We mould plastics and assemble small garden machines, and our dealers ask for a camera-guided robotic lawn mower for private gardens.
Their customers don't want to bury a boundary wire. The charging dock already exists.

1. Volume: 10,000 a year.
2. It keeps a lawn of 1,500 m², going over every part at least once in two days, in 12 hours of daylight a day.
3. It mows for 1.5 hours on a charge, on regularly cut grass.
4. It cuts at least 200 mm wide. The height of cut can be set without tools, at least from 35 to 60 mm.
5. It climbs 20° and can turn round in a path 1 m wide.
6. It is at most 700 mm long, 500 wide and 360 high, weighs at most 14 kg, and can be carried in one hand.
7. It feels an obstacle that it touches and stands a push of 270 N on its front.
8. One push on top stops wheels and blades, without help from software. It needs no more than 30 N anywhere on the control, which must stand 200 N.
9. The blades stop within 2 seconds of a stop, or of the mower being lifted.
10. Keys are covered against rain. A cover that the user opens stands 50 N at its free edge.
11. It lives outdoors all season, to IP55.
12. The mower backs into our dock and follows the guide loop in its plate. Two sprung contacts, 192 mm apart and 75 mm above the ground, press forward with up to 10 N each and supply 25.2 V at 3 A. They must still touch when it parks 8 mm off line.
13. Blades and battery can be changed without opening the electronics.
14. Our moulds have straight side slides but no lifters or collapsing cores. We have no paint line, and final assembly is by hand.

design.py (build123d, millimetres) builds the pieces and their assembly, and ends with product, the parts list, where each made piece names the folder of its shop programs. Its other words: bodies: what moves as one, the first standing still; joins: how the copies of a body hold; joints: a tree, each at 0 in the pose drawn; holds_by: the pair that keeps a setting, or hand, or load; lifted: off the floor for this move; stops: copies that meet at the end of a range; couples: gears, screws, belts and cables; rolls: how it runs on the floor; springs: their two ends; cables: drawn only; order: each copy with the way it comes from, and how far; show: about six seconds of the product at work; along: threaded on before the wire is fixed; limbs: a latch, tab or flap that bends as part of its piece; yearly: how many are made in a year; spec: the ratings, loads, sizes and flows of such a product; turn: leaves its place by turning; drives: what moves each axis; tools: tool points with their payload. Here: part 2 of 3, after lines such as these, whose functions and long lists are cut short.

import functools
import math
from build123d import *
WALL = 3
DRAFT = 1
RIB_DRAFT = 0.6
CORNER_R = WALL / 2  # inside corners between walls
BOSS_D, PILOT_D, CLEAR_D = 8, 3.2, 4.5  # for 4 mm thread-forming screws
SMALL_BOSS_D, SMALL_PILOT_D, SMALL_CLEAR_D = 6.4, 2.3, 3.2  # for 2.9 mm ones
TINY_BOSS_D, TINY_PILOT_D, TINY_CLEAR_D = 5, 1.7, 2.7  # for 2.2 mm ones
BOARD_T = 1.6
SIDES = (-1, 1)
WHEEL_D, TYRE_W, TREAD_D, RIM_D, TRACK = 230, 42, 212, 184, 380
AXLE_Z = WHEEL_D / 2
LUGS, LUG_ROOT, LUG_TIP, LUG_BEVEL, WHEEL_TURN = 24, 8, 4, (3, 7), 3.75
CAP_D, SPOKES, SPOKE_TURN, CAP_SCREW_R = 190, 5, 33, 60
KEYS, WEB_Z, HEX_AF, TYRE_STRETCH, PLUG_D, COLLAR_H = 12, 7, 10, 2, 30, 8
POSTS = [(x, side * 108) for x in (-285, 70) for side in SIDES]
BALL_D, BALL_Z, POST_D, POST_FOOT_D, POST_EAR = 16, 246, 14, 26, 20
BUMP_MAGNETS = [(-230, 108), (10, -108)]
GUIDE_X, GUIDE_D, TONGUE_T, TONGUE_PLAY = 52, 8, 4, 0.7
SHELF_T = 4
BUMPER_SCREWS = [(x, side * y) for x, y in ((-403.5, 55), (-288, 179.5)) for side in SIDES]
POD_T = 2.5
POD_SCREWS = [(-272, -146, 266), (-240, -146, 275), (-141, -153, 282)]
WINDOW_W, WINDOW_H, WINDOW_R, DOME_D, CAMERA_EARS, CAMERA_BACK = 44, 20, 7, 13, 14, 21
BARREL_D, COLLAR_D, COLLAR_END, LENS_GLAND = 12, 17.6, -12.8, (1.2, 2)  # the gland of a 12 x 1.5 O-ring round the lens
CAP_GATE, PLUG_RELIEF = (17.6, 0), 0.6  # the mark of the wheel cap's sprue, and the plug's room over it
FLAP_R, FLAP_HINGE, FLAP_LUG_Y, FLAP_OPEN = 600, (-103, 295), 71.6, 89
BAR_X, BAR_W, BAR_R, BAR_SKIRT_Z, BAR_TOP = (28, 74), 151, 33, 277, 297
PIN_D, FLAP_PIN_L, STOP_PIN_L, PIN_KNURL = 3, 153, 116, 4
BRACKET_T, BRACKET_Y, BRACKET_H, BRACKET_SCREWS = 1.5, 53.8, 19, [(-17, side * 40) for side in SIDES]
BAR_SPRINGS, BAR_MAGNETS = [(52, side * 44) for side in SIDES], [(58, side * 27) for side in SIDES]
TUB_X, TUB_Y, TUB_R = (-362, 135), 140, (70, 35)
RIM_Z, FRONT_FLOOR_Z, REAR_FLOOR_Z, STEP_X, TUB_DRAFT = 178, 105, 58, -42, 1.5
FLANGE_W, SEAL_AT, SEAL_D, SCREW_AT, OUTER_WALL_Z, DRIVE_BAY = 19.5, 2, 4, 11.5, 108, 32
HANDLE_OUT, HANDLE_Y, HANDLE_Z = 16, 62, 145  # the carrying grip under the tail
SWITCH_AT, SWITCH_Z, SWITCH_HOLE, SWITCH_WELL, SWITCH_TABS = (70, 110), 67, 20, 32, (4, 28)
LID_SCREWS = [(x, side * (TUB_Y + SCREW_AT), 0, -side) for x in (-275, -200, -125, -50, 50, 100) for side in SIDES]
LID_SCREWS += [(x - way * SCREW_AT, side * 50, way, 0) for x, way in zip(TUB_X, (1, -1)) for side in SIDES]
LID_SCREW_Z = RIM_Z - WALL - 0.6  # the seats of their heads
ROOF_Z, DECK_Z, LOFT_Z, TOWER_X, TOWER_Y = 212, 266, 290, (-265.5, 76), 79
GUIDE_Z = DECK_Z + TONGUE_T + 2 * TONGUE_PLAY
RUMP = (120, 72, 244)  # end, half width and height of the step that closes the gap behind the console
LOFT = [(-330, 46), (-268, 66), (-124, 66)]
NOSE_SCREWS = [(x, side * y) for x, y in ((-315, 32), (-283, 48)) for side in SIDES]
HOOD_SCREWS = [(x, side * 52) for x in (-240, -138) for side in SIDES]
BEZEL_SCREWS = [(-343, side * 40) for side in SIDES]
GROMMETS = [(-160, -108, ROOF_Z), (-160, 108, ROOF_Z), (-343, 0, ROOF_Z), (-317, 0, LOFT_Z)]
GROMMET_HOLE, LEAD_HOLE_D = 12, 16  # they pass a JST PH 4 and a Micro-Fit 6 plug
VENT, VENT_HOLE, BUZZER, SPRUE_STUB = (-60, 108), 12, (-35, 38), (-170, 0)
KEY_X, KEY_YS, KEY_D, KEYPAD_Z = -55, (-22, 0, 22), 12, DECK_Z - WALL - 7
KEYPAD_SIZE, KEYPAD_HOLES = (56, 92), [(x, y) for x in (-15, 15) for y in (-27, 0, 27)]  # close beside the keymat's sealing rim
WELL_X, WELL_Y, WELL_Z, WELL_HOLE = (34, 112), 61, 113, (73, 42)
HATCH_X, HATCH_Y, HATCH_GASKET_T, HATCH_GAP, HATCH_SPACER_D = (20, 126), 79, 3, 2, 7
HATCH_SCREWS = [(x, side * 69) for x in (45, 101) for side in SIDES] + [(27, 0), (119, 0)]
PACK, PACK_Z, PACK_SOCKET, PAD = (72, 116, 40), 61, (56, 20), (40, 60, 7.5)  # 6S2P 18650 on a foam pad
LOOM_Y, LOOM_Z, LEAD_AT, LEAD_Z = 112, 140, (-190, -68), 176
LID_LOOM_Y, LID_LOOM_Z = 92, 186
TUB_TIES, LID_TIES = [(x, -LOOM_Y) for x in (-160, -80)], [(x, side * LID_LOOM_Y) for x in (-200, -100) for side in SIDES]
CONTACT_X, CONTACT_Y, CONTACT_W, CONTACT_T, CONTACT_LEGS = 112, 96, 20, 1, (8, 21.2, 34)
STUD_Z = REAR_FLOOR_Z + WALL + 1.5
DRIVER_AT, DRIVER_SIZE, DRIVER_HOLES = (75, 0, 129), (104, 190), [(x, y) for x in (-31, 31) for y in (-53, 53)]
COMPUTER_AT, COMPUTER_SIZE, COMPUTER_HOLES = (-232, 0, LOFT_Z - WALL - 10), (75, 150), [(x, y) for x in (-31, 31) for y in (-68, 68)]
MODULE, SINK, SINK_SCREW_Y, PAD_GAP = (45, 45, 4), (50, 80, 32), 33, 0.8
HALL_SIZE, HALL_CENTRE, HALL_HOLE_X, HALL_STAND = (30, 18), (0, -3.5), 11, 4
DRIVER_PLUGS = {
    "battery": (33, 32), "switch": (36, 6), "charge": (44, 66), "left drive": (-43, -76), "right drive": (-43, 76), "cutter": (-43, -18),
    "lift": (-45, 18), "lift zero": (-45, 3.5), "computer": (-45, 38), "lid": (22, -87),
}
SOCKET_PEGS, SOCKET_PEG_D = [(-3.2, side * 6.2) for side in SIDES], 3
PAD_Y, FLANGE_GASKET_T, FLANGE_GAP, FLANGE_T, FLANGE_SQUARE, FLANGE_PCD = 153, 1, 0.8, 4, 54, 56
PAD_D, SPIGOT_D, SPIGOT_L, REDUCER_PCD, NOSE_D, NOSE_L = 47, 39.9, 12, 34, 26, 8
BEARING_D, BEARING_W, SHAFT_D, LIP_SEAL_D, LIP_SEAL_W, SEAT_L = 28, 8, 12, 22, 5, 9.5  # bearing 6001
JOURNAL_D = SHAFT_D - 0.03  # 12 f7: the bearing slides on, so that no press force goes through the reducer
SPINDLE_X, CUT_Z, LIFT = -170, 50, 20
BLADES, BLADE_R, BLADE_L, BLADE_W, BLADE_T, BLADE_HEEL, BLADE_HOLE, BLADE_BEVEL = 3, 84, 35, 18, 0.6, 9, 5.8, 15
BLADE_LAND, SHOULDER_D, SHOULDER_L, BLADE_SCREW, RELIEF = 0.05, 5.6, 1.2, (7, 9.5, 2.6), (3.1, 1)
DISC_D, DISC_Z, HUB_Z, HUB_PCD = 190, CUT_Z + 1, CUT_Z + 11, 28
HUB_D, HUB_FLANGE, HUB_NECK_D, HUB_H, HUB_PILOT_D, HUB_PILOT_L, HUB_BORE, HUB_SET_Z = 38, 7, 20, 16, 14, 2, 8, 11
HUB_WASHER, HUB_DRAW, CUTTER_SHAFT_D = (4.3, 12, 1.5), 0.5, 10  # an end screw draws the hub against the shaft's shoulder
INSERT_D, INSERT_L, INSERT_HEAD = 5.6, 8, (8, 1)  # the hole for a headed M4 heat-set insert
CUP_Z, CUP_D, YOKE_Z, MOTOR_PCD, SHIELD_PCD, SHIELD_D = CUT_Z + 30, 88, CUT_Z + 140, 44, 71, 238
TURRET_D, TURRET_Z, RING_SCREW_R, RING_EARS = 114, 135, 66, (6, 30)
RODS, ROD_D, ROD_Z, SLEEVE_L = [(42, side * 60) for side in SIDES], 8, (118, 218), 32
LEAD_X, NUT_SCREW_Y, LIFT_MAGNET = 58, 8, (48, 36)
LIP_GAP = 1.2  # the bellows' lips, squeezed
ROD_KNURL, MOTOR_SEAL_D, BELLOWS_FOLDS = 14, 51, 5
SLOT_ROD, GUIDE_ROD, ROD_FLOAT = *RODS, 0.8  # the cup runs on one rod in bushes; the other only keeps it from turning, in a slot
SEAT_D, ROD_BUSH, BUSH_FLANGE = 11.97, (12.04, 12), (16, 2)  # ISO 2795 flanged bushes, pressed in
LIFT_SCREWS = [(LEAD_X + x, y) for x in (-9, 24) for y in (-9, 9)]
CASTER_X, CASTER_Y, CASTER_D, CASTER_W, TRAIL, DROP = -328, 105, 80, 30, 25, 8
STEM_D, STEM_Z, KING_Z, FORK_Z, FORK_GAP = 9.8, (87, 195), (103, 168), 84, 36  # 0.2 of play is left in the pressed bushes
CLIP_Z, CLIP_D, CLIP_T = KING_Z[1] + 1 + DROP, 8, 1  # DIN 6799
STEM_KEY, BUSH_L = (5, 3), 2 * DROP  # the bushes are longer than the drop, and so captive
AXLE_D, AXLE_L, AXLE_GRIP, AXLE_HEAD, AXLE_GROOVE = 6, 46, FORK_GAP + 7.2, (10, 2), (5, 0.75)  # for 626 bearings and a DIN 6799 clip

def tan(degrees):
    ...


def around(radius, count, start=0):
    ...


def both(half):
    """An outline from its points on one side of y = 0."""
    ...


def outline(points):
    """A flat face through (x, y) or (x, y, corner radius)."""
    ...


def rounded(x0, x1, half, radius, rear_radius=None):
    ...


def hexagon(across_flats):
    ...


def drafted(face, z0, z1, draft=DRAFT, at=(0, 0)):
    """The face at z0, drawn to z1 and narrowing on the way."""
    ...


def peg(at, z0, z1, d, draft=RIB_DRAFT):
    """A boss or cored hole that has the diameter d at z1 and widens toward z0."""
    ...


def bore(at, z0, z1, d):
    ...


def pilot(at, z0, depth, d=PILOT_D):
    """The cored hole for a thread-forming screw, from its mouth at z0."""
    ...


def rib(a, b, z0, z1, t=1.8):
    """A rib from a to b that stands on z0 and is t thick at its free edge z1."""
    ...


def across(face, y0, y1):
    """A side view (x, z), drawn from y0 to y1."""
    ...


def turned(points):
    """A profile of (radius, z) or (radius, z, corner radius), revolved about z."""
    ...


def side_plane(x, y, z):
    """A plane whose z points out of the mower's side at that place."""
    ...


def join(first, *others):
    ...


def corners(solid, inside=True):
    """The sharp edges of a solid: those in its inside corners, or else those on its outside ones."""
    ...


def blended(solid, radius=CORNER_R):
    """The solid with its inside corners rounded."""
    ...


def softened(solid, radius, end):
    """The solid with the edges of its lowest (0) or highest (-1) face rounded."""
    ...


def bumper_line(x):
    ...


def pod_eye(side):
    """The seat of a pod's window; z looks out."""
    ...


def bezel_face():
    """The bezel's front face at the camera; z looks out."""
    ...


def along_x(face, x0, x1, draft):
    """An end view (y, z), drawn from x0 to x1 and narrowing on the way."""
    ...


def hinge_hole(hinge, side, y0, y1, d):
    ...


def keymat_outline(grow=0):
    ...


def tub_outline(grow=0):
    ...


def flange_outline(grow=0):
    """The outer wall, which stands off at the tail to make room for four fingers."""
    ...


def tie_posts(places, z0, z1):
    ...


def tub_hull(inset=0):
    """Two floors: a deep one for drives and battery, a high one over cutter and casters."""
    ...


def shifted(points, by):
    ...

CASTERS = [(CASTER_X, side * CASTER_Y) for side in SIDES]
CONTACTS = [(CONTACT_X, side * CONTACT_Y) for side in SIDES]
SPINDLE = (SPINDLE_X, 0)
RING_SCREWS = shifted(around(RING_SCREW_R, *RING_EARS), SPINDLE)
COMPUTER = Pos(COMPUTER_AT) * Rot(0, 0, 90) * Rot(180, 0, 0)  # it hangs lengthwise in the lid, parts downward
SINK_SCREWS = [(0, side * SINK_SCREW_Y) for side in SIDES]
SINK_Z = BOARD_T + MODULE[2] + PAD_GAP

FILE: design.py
@functools.cache
def tub_body():
    floor, deep, roof = FRONT_FLOOR_Z + WALL, REAR_FLOOR_Z + WALL, WELL_Z + WALL
    with BuildPart() as tub:
        add(tub_hull())
        # flange and outer wall, open round the drives, and cut back at the tail to a carrying grip
        wall = softened(drafted(flange_outline(), RIM_Z, OUTER_WALL_Z, RIB_DRAFT), CORNER_R, -1)
        channel = drafted(flange_outline(-3.6), RIM_Z - WALL, OUTER_WALL_Z, -RIB_DRAFT)
        hand = along_x(outline([(-HANDLE_Y - 16, OUTER_WALL_Z - 1), (HANDLE_Y + 16, OUTER_WALL_Z - 1), (HANDLE_Y - 14, HANDLE_Z, 8), (14 - HANDLE_Y, HANDLE_Z, 8)]), TUB_X[1], 200, 0)
        add(wall.cut(channel).cut(drafted(rounded(-DRIVE_BAY, DRIVE_BAY, 200, 0), RIM_Z - WALL, OUTER_WALL_Z - 1, -DRAFT), hand))
        # seal bed
        add(drafted(tub_outline(SEAL_AT + 5), RIM_Z, RIM_Z - 2 * WALL))
        add(tub_hull(WALL), mode=Mode.SUBTRACT)
        # battery well, the well that shelters the main switch, and the cutter's turret
        wells = [drafted(rounded(WELL_X[0] - WALL, WELL_X[1] + WALL, WELL_Y + WALL, 7), deep, roof), peg(SWITCH_AT, deep, SWITCH_Z + WALL, SWITCH_WELL + 2 * WALL, DRAFT)]
        add([*[softened(well, CORNER_R + WALL, -1) for well in wells], peg(SPINDLE, floor, TURRET_Z, TURRET_D + 2 * WALL, DRAFT)])
        # towers of the guide rods and of the casters
        add([peg(at, floor, YOKE_Z - SLEEVE_L - LIFT - less, ROD_D + 6) for at, less in zip(shifted(RODS, SPINDLE), (0, BUSH_FLANGE[1]))])
        add([peg(at, floor, end, 18) for at in CASTERS for end in KING_Z])
        fillet([edge for edge in corners(tub.part) if edge.length > 2 * WALL], CORNER_R)
        # the seal's groove, and seats that lift the screws' heads off the corners
        groove = drafted(tub_outline(SEAL_AT + 2.6), RIM_Z, RIM_Z - 3, 2).cut(drafted(tub_outline(SEAL_AT - 2.6), RIM_Z, RIM_Z - 3, -2))
        add(softened(groove, CORNER_R / 2, 0), mode=Mode.SUBTRACT)
        add([peg(at, RIM_Z - WALL, LID_SCREW_Z, BOSS_D - 0.2) for at in LID_SCREWS])
        add([bore(at, RIM_Z, LID_SCREW_Z, CLEAR_D) for at in LID_SCREWS], mode=Mode.SUBTRACT)
        # bosses
        features = [peg(at, deep, deep + 14, BOSS_D) for at in HATCH_SCREWS] + [rib((x, 0.9 * y) if y else (0.89 * x + 0.11 * sum(WELL_X) / 2, 0), (x, y), deep, deep + 12, 1.8 if y else 5) for x, y in HATCH_SCREWS]
        features += [peg(at, deep, STUD_Z, 13) for at in CONTACTS]
        features += [peg(at, roof, DRIVER_AT[2], SMALL_BOSS_D) for at in shifted(DRIVER_HOLES, DRIVER_AT)]
        features += [peg(at, floor, TURRET_Z + 1.2, SMALL_BOSS_D) for at in RING_SCREWS]
        # ribs
        for x, y in RING_SCREWS + shifted(RODS, SPINDLE):
            reach = math.dist((x, y), SPINDLE)
            features.append(rib((SPINDLE_X + (x - SPINDLE_X) * 59 / reach, y * 59 / reach), (x, y), floor, TURRET_Z - 3))
        for x, y in CASTERS:
            features += [rib((x, y), (x + dx, y + math.copysign(1, y) * dy), floor, KING_Z[1] - 20) for dx, dy in around(20, 4, 45) if dx > 0 or dy < 0]
        features += [rib((-225, side * 90), (STEP_X - 5, side * 90), floor, floor + 9) for side in SIDES]
        features += [rib((x, -TUB_Y + 8), (x, TUB_Y - 8), floor, floor + 7) for x in (-334, -238, -60)]
        # posts that the cutter's lead is tied to
        features.append(rib((LEAD_AT[0] - 13.5, LEAD_AT[1]), (LEAD_AT[0] - 2.9, LEAD_AT[1]), floor, LEAD_Z, 2.4))
        features += tie_posts(TUB_TIES, floor, LOOM_Z)
        add(features)
        holes = [softened(drafted(rounded(*WELL_X, WELL_Y, 4), REAR_FLOOR_Z, WELL_Z), CORNER_R, -1), peg(SPINDLE, FRONT_FLOOR_Z, TURRET_Z, TURRET_D, DRAFT)]
        holes.append(join(softened(peg(SWITCH_AT, REAR_FLOOR_Z, SWITCH_Z, SWITCH_WELL, DRAFT), CORNER_R, -1), bore(SWITCH_AT, SWITCH_Z, SWITCH_Z + WALL, SWITCH_HOLE)))
        holes += [bore(WELL_HOLE, WELL_Z - 1, roof, LEAD_HOLE_D)] + [join(bore(at, REAR_FLOOR_Z, STUD_Z, CLEAR_D), bore(at, REAR_FLOOR_Z, REAR_FLOOR_Z + 1.5, 9)) for at in CONTACTS]
        holes += [pilot(at, REAR_FLOOR_Z, 14.5) for at in HATCH_SCREWS]
        holes += [pilot(at, DRIVER_AT[2], roof - DRIVER_AT[2], SMALL_PILOT_D) for at in shifted(DRIVER_HOLES, DRIVER_AT)]
        holes += [pilot(at, TURRET_Z + 1.2, -21, SMALL_PILOT_D + 0.1) for at in RING_SCREWS]
        holes += [join(bore(at, ROD_Z[0], ROD_Z[0] + ROD_KNURL, ROD_D - 0.1), peg(at, YOKE_Z, ROD_Z[0] + ROD_KNURL, ROD_D), peg(at, ROD_Z[0], floor, 5.5)) for at in shifted(RODS, SPINDLE)]
        # seats of the caster bushes
        low, high = KING_Z
        king = turned([(0, low), (6, low), (6, low + BUSH_L), (5.6, low + BUSH_L), (5.3, (low + high) / 2), (5.6, high - BUSH_L), (6, high - BUSH_L), (6, high), (0, high)])
        add(holes + [Pos(*at) * king for at in CASTERS], mode=Mode.SUBTRACT)
        # ribs that locate the battery
        x, top = sum(WELL_X) / 2, PACK_Z + PACK[2]
        ribs = [rib((a, y), (b, y), WELL_Z + 1, top) for a, b in ((WELL_X[0], PACK_SOCKET[0] - 9), (WELL_HOLE[0] + 12, WELL_X[1])) for y in (-25, 30)]
        ribs += [rib((x + way * (PACK[0] / 2 + 0.2), y), (x + way * (PACK[0] / 2 + 3.6), y), WELL_Z + 1, top - 14) for y in (-40, 40) for way in SIDES]
        add(ribs + [rib((x + dx, side * (PACK[1] / 2 + 0.2)), (x + dx, side * (WELL_Y + 0.6)), WELL_Z + 1, top - 18) for dx in (-20, 20) for side in SIDES])
    return tub.part


def drive_seat(side):
    """The pad that a drive flange is screwed to, and its holes; the bosses stand proud and limit the gasket's squeeze."""
    seat, spots, depth = side_plane(0, side * PAD_Y, AXLE_Z), around(FLANGE_PCD / 2, 4, 45), PAD_Y - TUB_Y + WALL
    pad = join(peg((0, 0), -depth, 0, PAD_D), *[peg(at, -depth, FLANGE_GAP, BOSS_D - 0.4) for at in spots], *[rib((0.8 * x, 0.8 * y), (x, y), -depth, 0, 5.5) for x, y in spots])
    return seat * pad, [seat * peg((0, 0), 0, -depth - 5, SPIGOT_D), *[seat * pilot(at, FLANGE_GAP, -14) for at in spots]]


@functools.cache
def make_tub():
    with BuildPart() as tub:
        add(tub_body())
        for side in SIDES:
            pad, holes = drive_seat(side)
            add(pad)
            add(holes, mode=Mode.SUBTRACT)
        # the pads' roots
        on_wall = [edge for edge in corners(tub.part) if TUB_Y - 3 * WALL < abs(edge.center().Y) < TUB_Y]
        fillet([edge for edge in on_wall if PAD_D / 2 - 1 < math.hypot((p := edge @ 0.5).X, p.Z - AXLE_Z) < FLANGE_PCD / 2 + BOSS_D], CORNER_R / 2)
    return tub.part


LID_HALLS = [(x, y, ROOF_Z, 90) for x, y in CASTERS] + [(x, y, ROOF_Z, 90 - math.copysign(90, y)) for x, y in BUMP_MAGNETS] + [(x, y, DECK_Z, 90 + math.copysign(90, y)) for x, y in BAR_MAGNETS]


def under_lid(x, y, z, turn):
    """The place of a Hall board that hangs under the lid, parts downward."""
    return Pos(x, y, z - WALL - HALL_STAND) * Rot(0, 0, turn + 180) * Rot(180, 0, 0)


HALL_SCREWS = [Pos(side * HALL_HOLE_X, 0, BOARD_T) for side in SIDES]
POST_SCREWS = [(x + side * POST_EAR, y) for x, y in POSTS for side in SIDES]


def lid_hull(inset=0):
    """The dome, the console's deck, the loft under its covers and the step behind it."""
    dome = softened(drafted(tub_outline(-inset), RIM_Z, ROOF_Z - inset, TUB_DRAFT), 6 - inset, -1)
    spread = lambda top, foot: (top - foot) * tan(DRAFT)
    s, foot = spread(DECK_Z, ROOF_Z) - inset, ROOF_Z - inset
    deck = drafted(rounded(TOWER_X[0] - s, TOWER_X[1] + s, TOWER_Y + s, 5 + s, BAR_R + s), foot, DECK_Z - inset)
    s = spread(LOFT_Z, ROOF_Z) - inset
    (x0, y0), (x1, y1), (x2, y2) = LOFT
    loft = drafted(outline(both([(x0 - s, y0 + s, 8 + s), (x1, y1 + s, 30), (x2 + s, y2 + s, 8 + s)])), foot, LOFT_Z - inset)
    rump = drafted(rounded(40, RUMP[0] - inset, RUMP[1] - inset, 5, 25 - inset), foot, RUMP[2] - inset)
    # the covers stand on the deck's edge, so it is rounded only inside
    steps = [softened(deck, CORNER_R, -1) if inset else deck, *[softened(step, CORNER_R + WALL - inset, -1) for step in (loft, rump)]]
    return blended(join(dome, *steps), CORNER_R + inset / 2)


@functools.cache
def lid_body():
    halls = [(under_lid(*at) * spot).position for at in LID_HALLS for spot in HALL_SCREWS]
    keypad = shifted(KEYPAD_HOLES, (KEY_X, 0))
    computer = [tuple((COMPUTER * Pos(*at, z)).position) for places, z in ((COMPUTER_HOLES, 0), (SINK_SCREWS, SINK_Z)) for at in places]
    with BuildPart() as lid:
        add(lid_hull())
        # flange with a drip skirt: the first of two barriers
        add(softened(drafted(flange_outline(3.2), RIM_Z - 8, RIM_Z + WALL), CORNER_R + WALL, -1))
        fillet(corners(lid.part), CORNER_R)
        add(softened(drafted(flange_outline(0.6), RIM_Z - 8, RIM_Z), CORNER_R, -1), mode=Mode.SUBTRACT)
        add(lid_hull(WALL), mode=Mode.SUBTRACT)
        # outside: screw bosses, hinge lugs, the shell's guide boss and spring pins
        features = [peg(at, RIM_Z + WALL, RIM_Z + 17, BOSS_D) for at in LID_SCREWS]
        features += [rib((x, y), (x + 13 * dx, y + 13 * dy), RIM_Z + WALL, RIM_Z + 15) for x, y, dx, dy in LID_SCREWS]
        x, z = FLAP_HINGE
        lug = outline([(x - 6, DECK_Z), (x + 18, DECK_Z), (x + 2.6, z + 3.1, 2.8), (x - 3, z + 3.1, 2.8)])
        features += [across(lug, y - 5, y + 5) & rib((x - 9, y), (x + 22, y), DECK_Z, z + 5, 3.6) for y in (-FLAP_LUG_Y, FLAP_LUG_Y)]
        features += [peg((GUIDE_X, 0), DECK_Z, GUIDE_Z, GUIDE_D), peg(SPRUE_STUB, LOFT_Z, FLAP_HINGE[1] + 3.1, 4.4)]
        features += [peg(at, DECK_Z, DECK_Z + 4, 6.8).cut(bore(at, DECK_Z, DECK_Z + 4, 4)) for at in BAR_SPRINGS]
        # inside: blind bosses, whose screws leave the lid tight
        inner = ROOF_Z - WALL
        features += [peg(at, inner, inner - 7, SMALL_BOSS_D) for at in POST_SCREWS] + [peg(at, inner, inner - 10, BOSS_D) for at in BEZEL_SCREWS]
        features += [peg(at, DECK_Z - WALL, DECK_Z - 14.5, BOSS_D) for at in [(GUIDE_X, 0), *BRACKET_SCREWS]]
        features += [peg(at, DECK_Z - WALL, KEYPAD_Z, TINY_BOSS_D) for at in keypad]
        features += [drafted(keymat_outline(1.8), DECK_Z - WALL, KEYPAD_Z + 1, at=(KEY_X, 0)).cut(drafted(keymat_outline(), DECK_Z - WALL, KEYPAD_Z + 1, -DRAFT, (KEY_X, 0)))]
        features += [peg((p.X, p.Y), p.Z + BOARD_T + HALL_STAND, p.Z + BOARD_T, TINY_BOSS_D) for p in halls]
        features += [peg(at, LOFT_Z - WALL, at[2], SMALL_BOSS_D) for at in computer] + tie_posts(LID_TIES, inner, LID_LOOM_Z)
        add(features)
        holes = [pilot(at, RIM_Z, 14.5) for at in LID_SCREWS] + [pilot(at, ROOF_Z, -8, SMALL_PILOT_D) for at in POST_SCREWS]
        holes += [pilot(at, ROOF_Z, -10.5) for at in BEZEL_SCREWS] + [pilot(at, DECK_Z, -12) for at in BRACKET_SCREWS] + [pilot((GUIDE_X, 0), GUIDE_Z, -17)]
        holes += [pilot(at, KEYPAD_Z, 5.5, TINY_PILOT_D) for at in keypad] + [pilot((p.X, p.Y), p.Z + BOARD_T, 5.5, TINY_PILOT_D) for p in halls]
        holes += [pilot(at, at[2], 9.5, SMALL_PILOT_D) for at in computer]
        holes += [bore(at, LOFT_Z, LOFT_Z - WALL, CLEAR_D) for at in NOSE_SCREWS + HOOD_SCREWS]
        holes += [bore(at, at[2], at[2] - WALL, GROMMET_HOLE) for at in GROMMETS] + [bore(VENT, ROOF_Z, inner, VENT_HOLE)]
        holes += [bore((KEY_X, y), DECK_Z, DECK_Z - WALL, KEY_D) for y in KEY_YS] + [bore(BUZZER, DECK_Z, DECK_Z - WALL, 4)]
        add(holes, mode=Mode.SUBTRACT)
    return lid.part


def flap_pin_hole(side):
    return hinge_hole(FLAP_HINGE, side, 69, 75, PIN_D + 0.2)


@functools.cache
def make_lid():
    with BuildPart() as lid:
        add(lid_body())
        add([flap_pin_hole(side) for side in SIDES], mode=Mode.SUBTRACT)
    return lid.part


def make_lid_seal():
    with BuildPart() as seal:
        path = tub_outline(SEAL_AT).outer_wire()
        with BuildSketch(Plane(path @ 0, z_dir=path % 0)):
            Circle(SEAL_D / 2)
        sweep(path=path)
    return seal.part


def make_battery_hatch():
    with BuildPart() as hatch:
        add(drafted(rounded(*HATCH_X, HATCH_Y, 10), 0, -WALL, 2))
        # spacers that limit the gasket's squeeze, and a rim that enters the well
        add([peg(at, 0, HATCH_GAP, HATCH_SPACER_D) for at in HATCH_SCREWS])
        add(drafted(rounded(WELL_X[0] + 0.5, WELL_X[1] - 0.5, WELL_Y - 0.5, 4), 0, 4.5).cut(drafted(rounded(WELL_X[0] + 2.5, WELL_X[1] - 2.5, WELL_Y - 2.5, 2), 0, 4.5, -DRAFT)))
        add([peg(at, -WALL, HATCH_GAP, CLEAR_D - 0.1) for at in HATCH_SCREWS], mode=Mode.SUBTRACT)
    return hatch.part


def make_hatch_gasket():
    with BuildPart() as gasket:
        with BuildSketch():
            add(rounded(*HATCH_X, HATCH_Y, 10))
            add(rounded(*WELL_X, WELL_Y, 4), mode=Mode.SUBTRACT)
            with Locations(HATCH_SCREWS):
                Circle(HATCH_SPACER_D / 2 + 0.2, mode=Mode.SUBTRACT)
        extrude(amount=HATCH_GASKET_T)
    return gasket.part


def make_battery_pad():
    with BuildPart() as pad:
        with BuildSketch():
            RectangleRounded(*PAD[:2], 4)
        extrude(amount=PAD[2])
    return pad.part


def make_charge_contact():
    """An angle that wraps the tub's rear edge; the dock's springs press on its upright leg."""
    heel, reach, height = CONTACT_LEGS
    t = CONTACT_T
    side = outline([(-heel, -t), (reach + t, -t, 2 * t), (reach + t, height), (reach, height), (reach, 0, t), (-heel, 0)])
    with BuildPart() as contact:
        add(across(side, -CONTACT_W / 2, CONTACT_W / 2))
        Cylinder(CLEAR_D / 2, 4, mode=Mode.SUBTRACT)
    return contact.part


# ---------------------------------------------------------------- drive
def flange_plate():
    half = FLANGE_SQUARE / 2
    return join(drafted(rounded(-half, half, half, 7), 0, FLANGE_T, 2.5), turned([(0, 1), (NOSE_D / 2 + 1.5, 1), (NOSE_D / 2 + 1.5, FLANGE_T), (NOSE_D / 2 + 0.2, FLANGE_T, 1), (NOSE_D / 2, NOSE_L, 1), (0, NOSE_L)]))


def make_drive_flange():
    r = SPIGOT_D / 2
    with BuildPart() as flange:
        add(flange_plate())
        add(turned([(0, 0), (0, -SPIGOT_L), (r - 0.6, -SPIGOT_L), (r, -SPIGOT_L + 0.6), (r, 0)]))
        # seats of the bearing and the lip seal, and a narrow gap that keeps grass out
        seat, seal, floor = BEARING_D / 2, LIP_SEAL_D / 2, SEAT_L - SPIGOT_L
        add(turned([(0, -SPIGOT_L), (seat + 0.4, -SPIGOT_L), (seat, 0.4 - SPIGOT_L), (seat, floor), (seal + 0.4, floor), (seal, floor + 0.4), (seal, LIP_SEAL_W), (6.8, LIP_SEAL_W), (6.5, NOSE_L), (0, NOSE_L)]), mode=Mode.SUBTRACT)
        with Locations((0, 0, FLANGE_T)):
            with PolarLocations(FLANGE_PCD / 2, 4, 45):
                Hole(CLEAR_D / 2, FLANGE_T)
            with PolarLocations(REDUCER_PCD / 2, 4):
                Hole(3.2 / 2, FLANGE_T + SPIGOT_L)
    return flange.part


def make_drive_gasket():
    with BuildPart() as gasket:
        with BuildSketch():
            Circle(PAD_D / 2)
            Circle(SPIGOT_D / 2 + 0.05, mode=Mode.SUBTRACT)
        extrude(amount=FLANGE_GASKET_T)
    return gasket.part


def rim_keys(grow=0):
    r, half = RIM_D / 2, TYRE_W / 2
    return [Rot(0, 0, k * 360 / KEYS) * rib((r - 1.5 - 20 * grow, 0), (r + 3 + grow, 0), WALL - half, half - 3, 3 + 2 * grow) for k in range(KEYS)]


def make_wheel():
    r, half = RIM_D / 2, TYRE_W / 2
    lean = (TYRE_W - WALL) * tan(RIB_DRAFT)
    with BuildPart() as wheel:
        # rim with its tyre flange, web and hub
        add(turned([(3.2, WEB_Z + 3), (r - 3.2, WEB_Z + 3, CORNER_R), (r - 2.9, half), (r - lean, half), (r, WALL - half, CORNER_R), (r + 3.9, WALL - half), (r + 4, -half), (r - 2.6, -half),
                    (r - 3.2, WEB_Z, CORNER_R), (9.2, WEB_Z, CORNER_R), (8.8, -15), (3.2, -15)]))
        add(rim_keys())
        add([rib(a, b, WEB_Z + 0.5, -12, 1.8) for a, b in zip(around(8, 2 * SPOKES, SPOKE_TURN + 18), around(r - 2, 2 * SPOKES, SPOKE_TURN + 18))])
        add(drafted(hexagon(HEX_AF + 0.4), -15, WEB_Z - 1, 0.5), mode=Mode.SUBTRACT)
        add([bore(at, WEB_Z, WEB_Z + 3, SMALL_CLEAR_D) for at in around(CAP_SCREW_R, SPOKES, SPOKE_TURN + 36)], mode=Mode.SUBTRACT)
    return wheel.part


def make_tyre():
    r, half = RIM_D / 2, TYRE_W / 2
    with BuildPart() as tyre:
        with BuildSketch(Plane.XY.offset(-half)):
            Circle(TREAD_D / 2)
            with PolarLocations(0, LUGS):
                Polygon((TREAD_D / 2 - 1, -LUG_ROOT / 2), (WHEEL_D / 2, -LUG_TIP / 2), (WHEEL_D / 2, LUG_TIP / 2), (TREAD_D / 2 - 1, LUG_ROOT / 2), align=None)
        extrude(amount=TYRE_W)
        # the lugs are bevelled at the outer shoulder
        (drop, run), tip = LUG_BEVEL, WHEEL_D / 2
        add(turned([(tip - drop, half), (tip + drop, half), (tip + drop, half - 2 * run)]), mode=Mode.SUBTRACT)
        # the bore is small by the stretch that grips the rim
        grip = r - TYRE_STRETCH / 2
        add(turned([(0, -half), (r + 4.1, -half), (r + 4.1, WALL - half), (grip, WALL - half, CORNER_R), (grip - (TYRE_W - WALL) * tan(RIB_DRAFT), half), (0, half)]), mode=Mode.SUBTRACT)
        add(rim_keys(0.1), mode=Mode.SUBTRACT)
    return tyre.part


def make_wheel_cap():
    """A domed face with five forked spokes; its edge keeps the tyre on the rim."""
    r, z, t = CAP_D / 2, TYRE_W / 2, 2.5

    def dells(grow):
        wide = outline(both([(35 - grow, 2 + grow, 2 + grow), (64, 16 + grow, 20), (77 + grow, 26 + grow, 4 + grow)]))
        narrow = outline(both([(30 - grow, 1.2 + grow, 1 + grow), (81 + grow, 4.5 + grow, 2 + grow)]))
        return [Rot(0, 0, SPOKE_TURN + 36 + k * 72) * drafted(wide, z + 1.5 - 2.2 * grow, z + 10, -35) for k in range(SPOKES)] + [Rot(0, 0, SPOKE_TURN + k * 72) * drafted(narrow, z + 3.2 - 2.2 * grow, z + 10, -35) for k in range(SPOKES)]

    screws = around(CAP_SCREW_R, SPOKES, SPOKE_TURN + 36)
    with BuildPart() as room:
        add(turned([(0, WEB_Z), (r - 6, WEB_Z), (r - 6, z), (r - 6.5, z + 2, CORNER_R), (22, z + 6.5), (0, z + 6.5)]))
        add(dells(1.2), mode=Mode.SUBTRACT)
        add([peg(at, z, WEB_Z + 3, SMALL_BOSS_D) for at in screws] + [peg((0, 0), z + 9, z + 9 - COLLAR_H, PLUG_D + 3.2)], mode=Mode.SUBTRACT)
    with BuildPart() as cap:
        add(turned([(0, z), (r, z), (r - 0.3, z + 2.6, 1.5), (r - 8, z + 4.6, 10), (22, z + 6.5 + t), (0, z + 6.5 + t)]))
        add(bore((0, 0), WEB_Z + 3, z + 1, CAP_D - 14))
        add(dells(0) + [peg((0, 0), z + 9, z, PLUG_D)], mode=Mode.SUBTRACT)
        add(room.part, mode=Mode.SUBTRACT)
        fillet([edge for edge in corners(cap.part) if edge.center().Z > z], CORNER_R / 2)
        add([pilot(at, WEB_Z + 3, 9, SMALL_PILOT_D) for at in screws], mode=Mode.SUBTRACT)
    return cap.part


def make_hub_plug():
    """It covers the wheel's screw; four fingers snap behind the cap's collar. It bears on a shoulder, so that its rim clears the mark of the cap's sprue."""
    r, catch = PLUG_D / 2 - 0.05, -COLLAR_H - 0.1
    with BuildPart() as plug:
        add(turned([(0, 2.4), (18.5, 2, 1.2), (19, PLUG_RELIEF), (r + 0.9, PLUG_RELIEF), (r + 0.8, 0), (r, 0), (r, catch), (r + 0.5, catch), (r + 0.5, catch - 0.4), (r - 0.4, catch - 3), (r - 1.2, catch - 3), (r - 1.4, 0), (0, 0)]))
        add([Rot(0, 0, 45 + 90 * k) * drafted(rounded(9, 18, 7, 0), 0, catch - 4, -DRAFT) for k in range(4)], mode=Mode.SUBTRACT)
    return plug.part


# ---------------------------------------------------------------- casters
def make_caster_fork():
    with BuildPart() as fork:
        add(fork_body())
        add([side_plane(TRAIL, -30, CASTER_D / 2) * bore((0, 0), 0, -60, AXLE_D - 0.06), make_caster_stem()], mode=Mode.SUBTRACT)
    return fork.part


@functools.cache
def fork_body():
    top, axle = FORK_Z + 4, CASTER_D / 2
    lean = (top - axle) * tan(RIB_DRAFT)
    outer = FORK_GAP / 2 + 3.4 + lean
    leg = outline([(-14, top), (-13.8, FORK_Z), (TRAIL - 6, axle - 9, 6), (TRAIL + 8.5, axle - 9, 6), (TRAIL + 10, top)])
    with BuildPart() as fork:
        add(across(leg, -30, 30) & drafted(rounded(-20, 45, outer, 0), top, 20, RIB_DRAFT))
        add(drafted(rounded(-20, 45, FORK_GAP / 2 - lean, 0), FORK_Z, 20, -RIB_DRAFT), mode=Mode.SUBTRACT)
        add(peg((0, 0), top, KING_Z[0] - 1, 17, DRAFT))
        add([rib((0, 0), at, top, top + 8, 2.4) for at in ((TRAIL + 5, -16), (TRAIL + 5, 16), (0, -19), (0, 19))])
    return fork.part


def make_caster_stem():
    (low, high), r = STEM_Z, STEM_D / 2
    groove = [(r, CLIP_Z), (CLIP_D / 2, CLIP_Z), (CLIP_D / 2, CLIP_Z + CLIP_T + 0.05), (r, CLIP_Z + CLIP_T + 0.05)]
    with BuildPart() as stem:
        add(turned([(0, low), (r - 0.6, low), (r, low + 0.6), *groove, (r, high - 0.6), (r - 0.6, high), (0, high)]))
        # the groove that keys it in the fork, and the pocket of the lift-sensing magnet
        add(make_ring(CLIP_D, STEM_D + 1, STEM_KEY[1], low + STEM_KEY[0]), mode=Mode.SUBTRACT)
        add(bore((0, 0), high, high - 3, 6.1), mode=Mode.SUBTRACT)
    return stem.part


def make_caster_wheel():
    r, half = CASTER_D / 2, CASTER_W / 2
    with BuildPart() as wheel:
        with BuildSketch(Plane.XZ):
            with BuildLine():
                ThreePointArc((r, 0), (r - 0.7, half / 2), (r - 2.4, half))
                Polyline((r - 2.4, half), (r - 5, half), (r - 4.4, 1.5), (0, 1.5), (0, 0), (r, 0))
            make_face()
        revolve(axis=Axis.Z)
        add(peg((0, 0), 0, half - 1, 23.5))
        add([rib(a, b, 1, half - 4) for a, b in zip(around(10.5, 6), around(r - 3.8, 6))])
        # seat of a 626 bearing
        add(turned([(0, 0), (8.3, 0), (8.4, half - 7), (9.38, half - 7), (9.42, half - 1.4), (9.9, half - 1), (0, half - 1)]), mode=Mode.SUBTRACT)
        mirror(about=Plane.XY)
    return wheel.part


def make_caster_axle():
    r, (rim, height), (groove, width) = AXLE_D / 2, AXLE_HEAD, AXLE_GROOVE
    with BuildPart() as axle:
        add(turned([(0, height), (rim / 2, height), (rim / 2, 0), (r, 0), (r, 0.5 - AXLE_L), (r - 0.5, -AXLE_L), (0, -AXLE_L)]))
        add(make_ring(groove, rim, width, -AXLE_GRIP - width), mode=Mode.SUBTRACT)
    return axle.part


# ---------------------------------------------------------------- cutter and lift
def rod_slot(d, play=ROD_FLOAT):
    return rounded(-d / 2, d / 2, d / 2 + play, d / 2 - 0.1)


def cup_body():
    r = CUP_D / 2
    x, y = RODS[1]
    yoke = outline(both([(5, r - 2), (x - 6, y + 11, 8), (x + 12, y + 7, 8), (LEAD_X + 15, 14, 10)]))
    nut_screws = [(LEAD_X, side * NUT_SCREW_Y) for side in SIDES]
    with BuildPart() as cup:
        add(peg((0, 0), YOKE_Z, CUP_Z, CUP_D))
        add(drafted(yoke, YOKE_Z, YOKE_Z - WALL))
        add([peg(at, YOKE_Z - 1, YOKE_Z - SLEEVE_L, d) for at, d in zip(RODS, (15, SEAT_D + 5))])
        add([rib((0.55 * x, 0.55 * y), (x, y), YOKE_Z - 1, YOKE_Z - 24, 2.2) for x, y in RODS])
        fillet(corners(cup.part), CORNER_R / 2)
        add([peg(at, YOKE_Z - 1, YOKE_Z - 9, SMALL_BOSS_D - 1) for at in nut_screws] + [peg((LEAD_X, 0), YOKE_Z - 1, YOKE_Z - 9, 14), rib((r, 0), (LEAD_X, 0), YOKE_Z - 1, YOKE_Z - 8)])
        add(peg(LIFT_MAGNET, YOKE_Z, YOKE_Z + 6, 13))
        bosses = around(SHIELD_PCD / 2, 4)
        room = softened(peg((0, 0), YOKE_Z + 1, CUP_Z + WALL, CUP_D - 2 * WALL), CORNER_R, 0).cut(*[peg(at, CUP_Z, CUP_Z + 16, BOSS_D) for at in bosses], *[rib(at, (1.2 * at[0], 1.2 * at[1]), CUP_Z, CUP_Z + 16, 3) for at in bosses])
        holes = [room, bore((0, 0), CUP_Z, CUP_Z + WALL, 22.1), peg((LEAD_X, 0), YOKE_Z, YOKE_Z - 9, 10.4), join(bore(LIFT_MAGNET, YOKE_Z + 6, YOKE_Z + 3, 10.1), peg(LIFT_MAGNET, YOKE_Z + 3, YOKE_Z, 8.5))]
        slot, land = rod_slot(ROD_D + 0.2), YOKE_Z - SLEEVE_L + 3
        holes.append(join(drafted(slot, land, YOKE_Z, -RIB_DRAFT, SLOT_ROD), drafted(slot, land, YOKE_Z - SLEEVE_L, 0, SLOT_ROD)))
        holes += [peg(GUIDE_ROD, YOKE_Z, YOKE_Z - SLEEVE_L, SEAT_D - 1.1)] + [pilot(at, YOKE_Z, -9, SMALL_PILOT_D) for at in nut_screws]
        holes.append(make_ring(MOTOR_SEAL_D - 0.6, MOTOR_SEAL_D + 3.8, 1.15, CUP_Z + WALL - 1.15))
        holes += [bore(at, CUP_Z, CUP_Z + WALL, CLEAR_D) for at in around(MOTOR_PCD / 2, 4, 45)] + [pilot(at, CUP_Z, 13.5) for at in bosses]
        add(holes, mode=Mode.SUBTRACT)
    return cup.part


def make_cutter_cup():
    with BuildPart() as cup:
        add(cup_body())
        # reamed seat of the guide rod's bushes
        add(bore(GUIDE_ROD, YOKE_Z, YOKE_Z - SLEEVE_L, SEAT_D), mode=Mode.SUBTRACT)
    return cup.part


def make_shield():
    r, top, foot = SHIELD_D / 2, CUP_Z - LIP_GAP, CUT_Z - 4
    with BuildPart() as shield:
        add(turned([(28, CUP_Z), (39.5, CUP_Z), (39.5, top), (r - 6, top, 7), (r, foot), (r - 2.6, foot), (r - 8.2, top - 2.8, 4.5), (28, top - 2.8)]))
        add([rib(a, b, top, top + 4) for a, b in zip(around(60, 12, 15), around(r - 14, 12, 15))])
        # a comb at the front lets the grass stand up before it is cut
        notch = along_x(outline([(-6, foot - 1), (6, foot - 1), (4, foot + 18, 2), (-4, foot + 18, 2)]), -r - 2, 10 - r, 0)
        add([Rot(0, 0, k * 10) * notch for k in range(-5, 6)], mode=Mode.SUBTRACT)
        add([peg(at, top - 2.8, CUP_Z, CLEAR_D - 0.1) for at in around(SHIELD_PCD / 2, 4)], mode=Mode.SUBTRACT)
    return shield.part


def bellows_line(out):
    """One face of the bellows' wall, from the lip under the cup to the flange on the turret."""
    low, high = CUP_Z + 4, TURRET_Z - 4
    return [((47.5, 54)[k % 2] + out, low + k * (high - low) / (2 * BELLOWS_FOLDS - 1)) for k in range(2 * BELLOWS_FOLDS)]


def make_bellows():
    lip, top = CUP_Z - LIP_GAP, TURRET_Z
    with BuildPart() as bellows:
        outside = [(40, lip), (48.7, lip), *bellows_line(1.5), (55.5, top), (TURRET_D / 2 + 4, top), (TURRET_D / 2 + 4, top + 1.5)]
        add(turned(outside + [(54, top + 1.5), *bellows_line(0)[::-1], (47.3, lip + 1.5), (40, lip + 1.5)]))
    return bellows.part


def make_bellows_ring():
    """Its rim keeps it straight between the screws."""
    r = TURRET_D / 2
    with BuildPart() as ring:
        with BuildSketch():
            Circle(r + 5)
            with PolarLocations(RING_SCREW_R - 2, *RING_EARS):
                Circle(7)
            Circle(r - 5, mode=Mode.SUBTRACT)
            with PolarLocations(RING_SCREW_R, *RING_EARS):
                Circle(SMALL_CLEAR_D / 2, mode=Mode.SUBTRACT)
        extrude(amount=WALL)
        add(turned([(r, WALL), (r + 2.7, WALL), (r + 2.6, WALL + 5), (r + 0.1, WALL + 5)]))
    return ring.part


def make_guide_rod():
    (low, high), r = ROD_Z, ROD_D / 2
    with BuildPart() as rod:
        add(turned([(0, low), (r - 0.6, low), (r, low + 0.6), (r, high - 0.6), (r - 0.6, high), (2, high), (2, high - 12), (1.65, high - 12), (1.65, high - 15), (0, high - 16)]))
    return rod.part


def make_lift_bridge():
    under, top, (x, y) = ROD_Z[1], ROD_Z[1] + WALL, RODS[1]
    plan = lambda inset: outline(both([(x - 12 + inset, y + 10 - inset, 8 - inset), (x + 14 - inset, y + 10 - inset, 8 - inset), (LEAD_X + 33 - inset, 20 - inset, 8 - inset)]))
    halls = [(LIFT_MAGNET[0], LIFT_MAGNET[1] + side * HALL_HOLE_X) for side in SIDES]
    with BuildPart() as bridge:
        add(drafted(plan(0), under - 6, top))
        add(drafted(plan(2.5), under - 6, under), mode=Mode.SUBTRACT)
        add([peg(at, under, YOKE_Z + LIFT + less, ROD_D + 5) for at, less in zip(RODS, (0, BUSH_FLANGE[1]))] + [peg(at, top, top + HALL_STAND, TINY_BOSS_D) for at in halls])
        holes = [join(bore(GUIDE_ROD, YOKE_Z, under, ROD_D + 0.05), bore(GUIDE_ROD, under, top, CLEAR_D)), bore((LEAD_X, 0), under, top, 10)]
        holes.append(join(drafted(rod_slot(ROD_D + 0.05, 0.5), YOKE_Z, under, 0, SLOT_ROD), drafted(rod_slot(CLEAR_D, 0.4), under, top, 0, SLOT_ROD)))
        holes += [bore(at, under, top, 3.4) for at in LIFT_SCREWS] + [pilot(at, top + HALL_STAND, -5.5, TINY_PILOT_D) for at in halls]
        add(holes, mode=Mode.SUBTRACT)
    return bridge.part

def make_cutter_hub():
    r, neck, spigot = HUB_D / 2, HUB_NECK_D / 2, HUB_PILOT_D / 2
    with BuildPart() as hub:
        add(turned([(HUB_BORE / 2, -HUB_PILOT_L), (spigot - 0.4, -HUB_PILOT_L), (spigot, 0.4 - HUB_PILOT_L), (spigot, 0), (r, 0), (r, HUB_FLANGE), (neck, HUB_FLANGE), (neck, HUB_H - 0.5), (neck - 0.5, HUB_H), (HUB_BORE / 2, HUB_H)]))
        add([bore(at, 0, HUB_FLANGE, 4) for at in around(HUB_PCD / 2, 3, 60)], mode=Mode.SUBTRACT)
        add(Plane.YZ * bore((0, HUB_SET_Z), 0, neck + 1, 4), mode=Mode.SUBTRACT)
    return hub.part


def make_cutter_disc():
    r, z, seat = DISC_D / 2, DISC_Z, HUB_Z
    pivots = around(BLADE_R, BLADES)
    with BuildPart() as disc:
        add(turned([(7.05, seat - WALL), (24, seat - WALL), (54, z), (r, z), (r - 0.2, z + 7), (r - 2.4, z + 7), (r - 2.6, z + WALL), (55, z + WALL), (25, seat), (7.05, seat)]))
        add([peg(at, z + 1, z + INSERT_L, 2 * INSERT_D) for at in pivots] + [rib(a, b, z + 1, z + 6.5, 2) for a, b in zip(around(56, BLADES), around(r - 1.5, BLADES))])
        # holes for the brass inserts, and for the hub's screws
        add([bore(at, z, z + INSERT_L, INSERT_D) for at in pivots] + [bore(at, seat - WALL, seat, CLEAR_D) for at in around(HUB_PCD / 2, 3, 60)], mode=Mode.SUBTRACT)
    return disc.part


def blade_outline():
    return rounded(-BLADE_HEEL, BLADE_L - BLADE_HEEL, BLADE_W / 2, 1)


def make_blade():
    half, land = BLADE_W / 2, BLADE_LAND
    run = (BLADE_T - land) / tan(BLADE_BEVEL)
    with BuildPart() as blade:
        with BuildSketch(Plane.YZ.offset(-BLADE_HEEL)):
            Polygon((-half, 0), (half, 0), (half, land), (half - run, BLADE_T), (run - half, BLADE_T), (-half, land), align=None)
        extrude(amount=BLADE_L)
        add(drafted(blade_outline(), -1, 2, 0), mode=Mode.INTERSECT)
        Cylinder(BLADE_HOLE / 2, 4, mode=Mode.SUBTRACT)
    return blade.part


def make_blade_screw():
    """A shoulder screw: it seats on its insert and leaves the blade free to swing."""
    length, rim, height = BLADE_SCREW
    top = SHOULDER_L + height
    with BuildPart() as screw:
        add(turned([(0, -length), (2, -length), (2, -RELIEF[1]), (RELIEF[0] / 2, -RELIEF[1]), (RELIEF[0] / 2, 0), (SHOULDER_D / 2, 0), (SHOULDER_D / 2, SHOULDER_L), (rim / 2, SHOULDER_L), (rim / 2, top, 1.2), (0, top)]))
        add(drafted(hexagon(3), top, top - 2, 0), mode=Mode.SUBTRACT)
    return screw.part


# ---------------------------------------------------------------- boards
def board(size, holes, d, centre=(0, 0)):
    with BuildPart() as pcb:
        with BuildSketch():
            with Locations(centre):
                Rectangle(*size)
            with Locations(holes):
                Circle(d / 2, mode=Mode.SUBTRACT)
        extrude(amount=BOARD_T)
    return pcb.part


def make_driver_board():
    with BuildPart() as pcb:
        add(board(DRIVER_SIZE, DRIVER_HOLES, SMALL_CLEAR_D))
        # the battery lead comes up through the board
        with Locations((WELL_HOLE[0] - DRIVER_AT[0], WELL_HOLE[1])):
            Cylinder(LEAD_HOLE_D / 2, 10, mode=Mode.SUBTRACT)
        # pegs of the main switch's Mega-Fit socket
        with Locations(shifted(SOCKET_PEGS, DRIVER_PLUGS["switch"])):
            Cylinder(SOCKET_PEG_D / 2, 10, mode=Mode.SUBTRACT)
    return pcb.part


def make_computer_board():
    with BuildPart() as pcb:
        add(board(COMPUTER_SIZE, COMPUTER_HOLES, SMALL_CLEAR_D))
        with Locations([(0, side * SINK_SCREW_Y) for side in SIDES]):
            Cylinder(3.75, 10, mode=Mode.SUBTRACT)
    return pcb.part


def make_keypad_board():
    return board(KEYPAD_SIZE, KEYPAD_HOLES, TINY_CLEAR_D)


def make_hall_board():
    return board(HALL_SIZE, [(side * HALL_HOLE_X, 0) for side in SIDES], TINY_CLEAR_D, HALL_CENTRE)


def sink_section():
    """Base and six fins, with a lane between them for the screws."""
    w, _, h = SINK
    fins = [(x + dx, z) for x in (24, 16, 8, -8, -16, -24) for dx, z in ((1, 3), (0.7, h), (-0.7, h), (-1, 3))]
    return [(-w / 2, 0), (w / 2, 0), *fins]


def make_heat_sink():
    with BuildPart() as sink:
        add(across(outline(sink_section()), -SINK[1] / 2, SINK[1] / 2))
        with Locations([(0, side * SINK_SCREW_Y) for side in SIDES]):
            Cylinder(SMALL_CLEAR_D / 2, 10, mode=Mode.SUBTRACT)
    return sink.part


# ---------------------------------------------------------------- bought parts
def make_tapping(d, length):
    with BuildPart() as screw:
        add(turned([(0, -length), (0.1 * d, -length), (d / 2, 0.8 * d - length), (d / 2, 0), (0.95 * d, 0), (0.95 * d, 0.48 * d), (0.64 * d, 0.83 * d), (0, 0.83 * d)]))
        with Locations((0, 0, 0.83 * d)):
            Box(d, 0.22 * d, d, mode=Mode.SUBTRACT)
            Box(0.22 * d, d, d, mode=Mode.SUBTRACT)
    return screw.part


def make_screw(d, length, head, height, key):
    """A socket screw: a cap head if it is as high as d, else a button head."""
    crown = [(head / 2, height - 0.1 * d), (head / 2 - 0.1 * d, height)] if height >= d else [(head / 2, 0.15 * height), (0.42 * head, 0.55 * height), (0.22 * head + 0.3, height)]
    with BuildPart() as screw:
        add(turned([(0, -length), (0.39 * d, -length), (d / 2, 0.12 * d - length), (d / 2, 0), (head / 2, 0), *crown, (0, height)]))
        add(drafted(hexagon(key), height, 0.45 * height, 0), mode=Mode.SUBTRACT)
    return screw.part


def make_set_screw():
    with BuildPart() as screw:
        add(turned([(0, -6), (1.55, -6), (2, -5.5), (2, 0), (0, 0)]))
        add(drafted(hexagon(2), 0, -2.3, 0), mode=Mode.SUBTRACT)
    return screw.part


def make_nut(collar=0):
    with BuildPart() as nut:
        add([drafted(hexagon(7), 0, 3.2, 0), bore((0, 0), 0, 3.2 + collar, 6.6)])
        Cylinder(2, 12, mode=Mode.SUBTRACT)
    return nut.part


def make_ring(inner, outer, height, z=0):
    with BuildPart() as ring:
        with BuildSketch(Plane.XY.offset(z)):
            Circle(outer / 2)
            if inner:
                Circle(inner / 2, mode=Mode.SUBTRACT)
        extrude(amount=height)
    return ring.part


def make_clip(groove, outer, thickness):
    with BuildPart() as clip:
        add(make_ring(groove, outer, thickness))
        with Locations((outer / 2, 0, 0)):
            Box(outer, 0.82 * groove, 4, mode=Mode.SUBTRACT)
    return clip.part


def make_o_ring(inner, cord):
    with BuildPart() as ring:
        Torus((inner + cord) / 2, cord / 2)
    return ring.part


def make_caster_bush():
    with BuildPart() as bush:
        add(turned([(5.04, 1), (9, 1), (9, 0), (6.05, 0), (6.05, -BUSH_L), (5.04, -BUSH_L)]))
    return bush.part


def make_stem_cap():
    with BuildPart() as cap:
        add(turned([(8.7, 0), (10, 0), (10, 38.5, 2), (0, 38.5), (0, 37.2), (8.7, 37.2)]))
    return cap.part


def make_grommet(d, ways=(0,), hole=GROMMET_HOLE):
    """It is slit, to go on a finished lead. Neck and flanges are drawn free: the wall shuts the slit, and presses the bores on their cables."""
    r = hole / 2
    with BuildPart() as grommet:
        add(turned([(0, 1.5), (r + 2, 1.5), (r + 2, -0.6), (r + 0.5, -0.6), (r + 0.5, -WALL), (r + 0.8, -WALL), (r - 0.2, -WALL - 2), (0, -WALL - 2)]))
        add([bore((0, y), 2, -6, d) for y in ways], mode=Mode.SUBTRACT)
        add(Solid.make_box(0.1, hole, 8, Plane((-0.05, ways[0], -6))), mode=Mode.SUBTRACT)
    return grommet.part


def make_main_switch():
    """A snap-in rocker under a sealed boot; its flange presses an O-ring on the panel."""
    r, (apart, tips) = SWITCH_HOLE / 2 - 0.05, SWITCH_TABS
    with BuildPart() as switch:
        add(turned([(0, 7), (9.5, 7, 2.5), (10, 3.2), (12.5, 3.2), (12.5, 1.15), (r, 1.15), (r, -WALL), (r + 0.55, -WALL), (r - 0.3, -8), (r - 0.3, -20), (0, -20)]))
        add([Pos(side * apart, 0, -tips) * make_slab(0.8, 6.3, tips - 20) for side in SIDES])
    return switch.part


def make_tie(inside):
    with BuildPart() as tie:
        with BuildSketch():
            add(inside)
            offset(amount=1)
            add(inside, mode=Mode.SUBTRACT)
        extrude(amount=2.5)
    return tie.part


def make_vent():
    with BuildPart() as vent:
        add(turned([(0, 6), (9, 6, 2), (9, 1.15), (5.9, 1.15), (5.9, -WALL), (6.4, -WALL), (5.6, -7), (4.6, -7), (4.6, 2), (0, 2)]))
    return vent.part


def make_ring_terminal():
    with BuildPart() as terminal:
        add([bore((0, 0), 0, 0.8, 8), Solid.make_box(7, 4, 0.8, Plane((-9, -2, 0))), Plane.YZ * bore((0, 2), -8, -16, 4)])
        Cylinder(2.15, 4, mode=Mode.SUBTRACT)
    return terminal.part


def make_slab(x, y, z):
    with BuildPart() as slab:
        Box(x, y, z, align=(Align.CENTER, Align.CENTER, Align.MIN))
    return slab.part


def make_battery():
    with BuildPart() as pack:
        add(make_slab(*PACK))
        fillet(pack.edges().filter_by(Axis.X), 8)
        # keyed socket of the lead
        add(Pos(PACK_SOCKET[0] - sum(WELL_X) / 2, PACK_SOCKET[1], PACK[2]) * make_slab(12, 8, 7))
    return pack.part


def make_camera():
    """A board camera with an M12 x 0.5 lens; it looks along +z from its board's face."""
    with BuildPart() as camera:
        add(drafted(rounded(-17, 17, 8.5, 3), -BOARD_T, 0, 0))
        add([make_slab(14, 14, 8), bore((0, 0), 8, 13.5, BARREL_D), bore((0, 0), 13.5, 17, 9), Pos(0, 0, -BOARD_T - 3) * make_slab(10, 5, 3)])
        add([bore((side * CAMERA_EARS, 0), -2, 0, 2.4) for side in SIDES], mode=Mode.SUBTRACT)
    return camera.part


def make_drive_motor():
    """Collar, 32 mm three-stage reducer, brushless motor and Hall cap, in the flange's coordinates."""
    z = -SPIGOT_L
    with BuildPart() as case:
        add(turned([(6.1, z), (11.6, z), (11.6, z + 1.5), (13.97, z + 1.5), (13.97, z), (19.5, z), (19.5, z - 8), (16, z - 8), (16, z - 50), (18, z - 50), (18, z - 100), (17, z - 100), (17, z - 106, 2), (0, z - 106), (0, z - 20), (6.1, z - 20)]))
        add([bore(at, z, z - 7, 3) for at in around(REDUCER_PCD / 2, 4)], mode=Mode.SUBTRACT)
    return case.part


SHAFT_END = TRACK / 2 + WEB_Z - 1 - PAD_Y - FLANGE_GAP


def make_drive_shaft():
    with BuildPart() as shaft:
        add([bore((0, 0), -SPIGOT_L - 19.9, SHAFT_END - 22, JOURNAL_D), drafted(hexagon(HEX_AF), SHAFT_END - 22, SHAFT_END, 0)])
        add(bore((0, 0), SHAFT_END, SHAFT_END - 14, 6), mode=Mode.SUBTRACT)
    return shaft.part


def make_cutter_motor():
    with BuildPart() as case:
        add(turned([(CUTTER_SHAFT_D / 2 + 0.1, -2), (11, -2), (11, 0), (28.5, 0), (28.5, 8), (27.8, 8), (27.8, 47), (28.5, 47), (28.5, 55, 3), (0, 55), (0, 45), (CUTTER_SHAFT_D / 2 + 0.1, 45)]))
        add([bore(at, 0, 8, 4) for at in around(MOTOR_PCD / 2, 4, 45)], mode=Mode.SUBTRACT)
    return case.part


CUTTER_END = HUB_Z - HUB_PILOT_L + HUB_DRAW - CUP_Z - WALL


def make_cutter_shaft():
    """A shoulder, a seat with a flat for the set screw, and an M4 hole in its end."""
    shoulder = HUB_Z + HUB_H - CUP_Z - WALL
    with BuildPart() as shaft:
        add([bore((0, 0), CUTTER_END, shoulder, HUB_BORE), bore((0, 0), shoulder, 44.9, CUTTER_SHAFT_D)])
        add([Solid.make_box(2, 8, 8, Plane((3.5, -4, shoulder - 9))), bore((0, 0), CUTTER_END, CUTTER_END + 10, 4)], mode=Mode.SUBTRACT)
    return shaft.part


def make_blade_insert():
    """Its head bears on the disc's upper side. It is drawn at the root of its 6.3 knurl"""
    r, (rim, height) = INSERT_D / 2 + 0.04, INSERT_HEAD
    with BuildPart() as insert:
        add(turned([(2, 0), (r, 0), (r, INSERT_L), (rim / 2, INSERT_L), (rim / 2, INSERT_L + height), (2, INSERT_L + height)]))
    return insert.part


def make_rod_bush():
    (d, length), (rim, t), r = ROD_BUSH, BUSH_FLANGE, (ROD_D + 0.05) / 2
    with BuildPart() as bush:
        add(turned([(r, t), (rim / 2, t), (rim / 2, 0), (d / 2, 0), (d / 2, t - length + 0.4), (d / 2 - 0.4, t - length), (r, t - length)]))
    return bush.part


def make_lift_motor():
    with BuildPart() as case:
        add([drafted(rounded(-15, 31, 16, 3), 0, 22, 0), Plane.YZ * bore((0, 13), 31, 62, 24)])
        add([bore((0, 0), 0, 15, 8.2), *[bore((x - LEAD_X, y), 0, 7, 3) for x, y in LIFT_SCREWS]], mode=Mode.SUBTRACT)
    return case.part


def make_lift_nut():
    with BuildPart() as nut:
        add(turned([(4.05, 3.5), (11, 3.5), (11, 0), (5.1, 0), (5.1, -11.5), (4.05, -11.5)]))
        add([bore(at, 0, 3.5, 3.5) for at in around(NUT_SCREW_Y, 4)], mode=Mode.SUBTRACT)
    return nut.part


# ---------------------------------------------------------------- places
def up(x, y, z):
    """The place of a screw that is driven upward."""
    return Pos(x, y, z) * Rot(180, 0, 0)


HERE, CUTTER = Location(), Pos(SPINDLE_X, 0, 0)
FLANGES = [side_plane(0, side * (PAD_Y + FLANGE_GAP), AXLE_Z).location for side in SIDES]
SHAFTS = [place * Rot(0, 0, WHEEL_TURN) for place in FLANGES]
WHEELS = [place * Pos(0, 0, TRACK / 2 - PAD_Y - FLANGE_GAP) for place in SHAFTS]
FORKS = [Pos(*at, 0) for at in CASTERS]
CASTER_HUBS = [place * Pos(TRAIL, 0, CASTER_D / 2) * Rot(90, 0, 0) for place in FORKS]
CASTER_BEARINGS = [place * Pos(0, 0, side * (CASTER_W / 2 - 4) - 3) for place in CASTER_HUBS for side in SIDES]
EYES = [bezel_face() * Pos(0, 0, 2), pod_eye(-1), pod_eye(1)]
CAMERAS = [place * Pos(0, 0, -CAMERA_BACK) for place in EYES]
PIVOTS = [CUTTER * Rot(0, 0, k * 360 / BLADES) * Pos(BLADE_R, 0, 0) for k in range(BLADES)]
BRIDGE_Z = ROD_Z[1] + WALL
HALLS = [under_lid(*at) for at in LID_HALLS] + [CUTTER * Pos(*LIFT_MAGNET, BRIDGE_Z + HALL_STAND) * Rot(0, 0, 90)]
KEYPAD = Pos(KEY_X, 0, KEYPAD_Z - BOARD_T)
HATCH_Z, PACK_X = REAR_FLOOR_Z - HATCH_GAP, sum(WELL_X) / 2
SEALED = 0.8  # a sealing washer, squeezed
ANTENNA = (-138, 0, LOFT_Z - WALL - 1)

LONG_SCREWS = {
    "lid": [up(x, y, LID_SCREW_Z) for x, y, *_ in LID_SCREWS],
    "hatch": [up(*at, HATCH_Z - WALL) for at in HATCH_SCREWS],
    "covers": [up(*at, LOFT_Z - WALL - SEALED) for at in NOSE_SCREWS + HOOD_SCREWS],
    "bumper": [up(x, y, bumper_line(x) - SHELF_T) for x, y in BUMPER_SCREWS],
    "guide": [Pos(GUIDE_X, 0, GUIDE_Z + 1.2)],
    "shield": [CUTTER * up(*at, CUP_Z - 4) for at in around(SHIELD_PCD / 2, 4)],
    **{side: [place * Pos(*at, FLANGE_T) for at in around(FLANGE_PCD / 2, 4, 45)] for side, place in zip(("left", "right"), FLANGES)},
}
SHORT_SCREWS = {"bezel": [Pos(*at, ROOF_Z + WALL) for at in BEZEL_SCREWS], "bracket": [Pos(*at, DECK_Z + BRACKET_T) for at in BRACKET_SCREWS]}
SMALL_SCREWS = {
    "pods": [up(x, side * y, z - POD_T) for x, y, z in POD_SCREWS for side in SIDES],
    "posts": [Pos(*at, ROOF_Z + WALL) for at in POST_SCREWS],
    "driver": [Pos(DRIVER_AT) * Pos(*at, BOARD_T) for at in DRIVER_HOLES],
    "computer": [COMPUTER * Pos(*at, BOARD_T) for at in COMPUTER_HOLES],
    "sink": [COMPUTER * Pos(*at, SINK_Z + 3) for at in SINK_SCREWS],
    "ring": [Pos(*at, TURRET_Z + LIP_GAP + WALL) for at in RING_SCREWS],
    "nut": [CUTTER * Pos(LEAD_X, side * NUT_SCREW_Y, YOKE_Z + 3.5) for side in SIDES],
    **{side: [place * up(*at, WEB_Z) for at in around(CAP_SCREW_R, SPOKES, SPOKE_TURN + 36)] for side, place in zip(("left", "right"), WHEELS)},
}
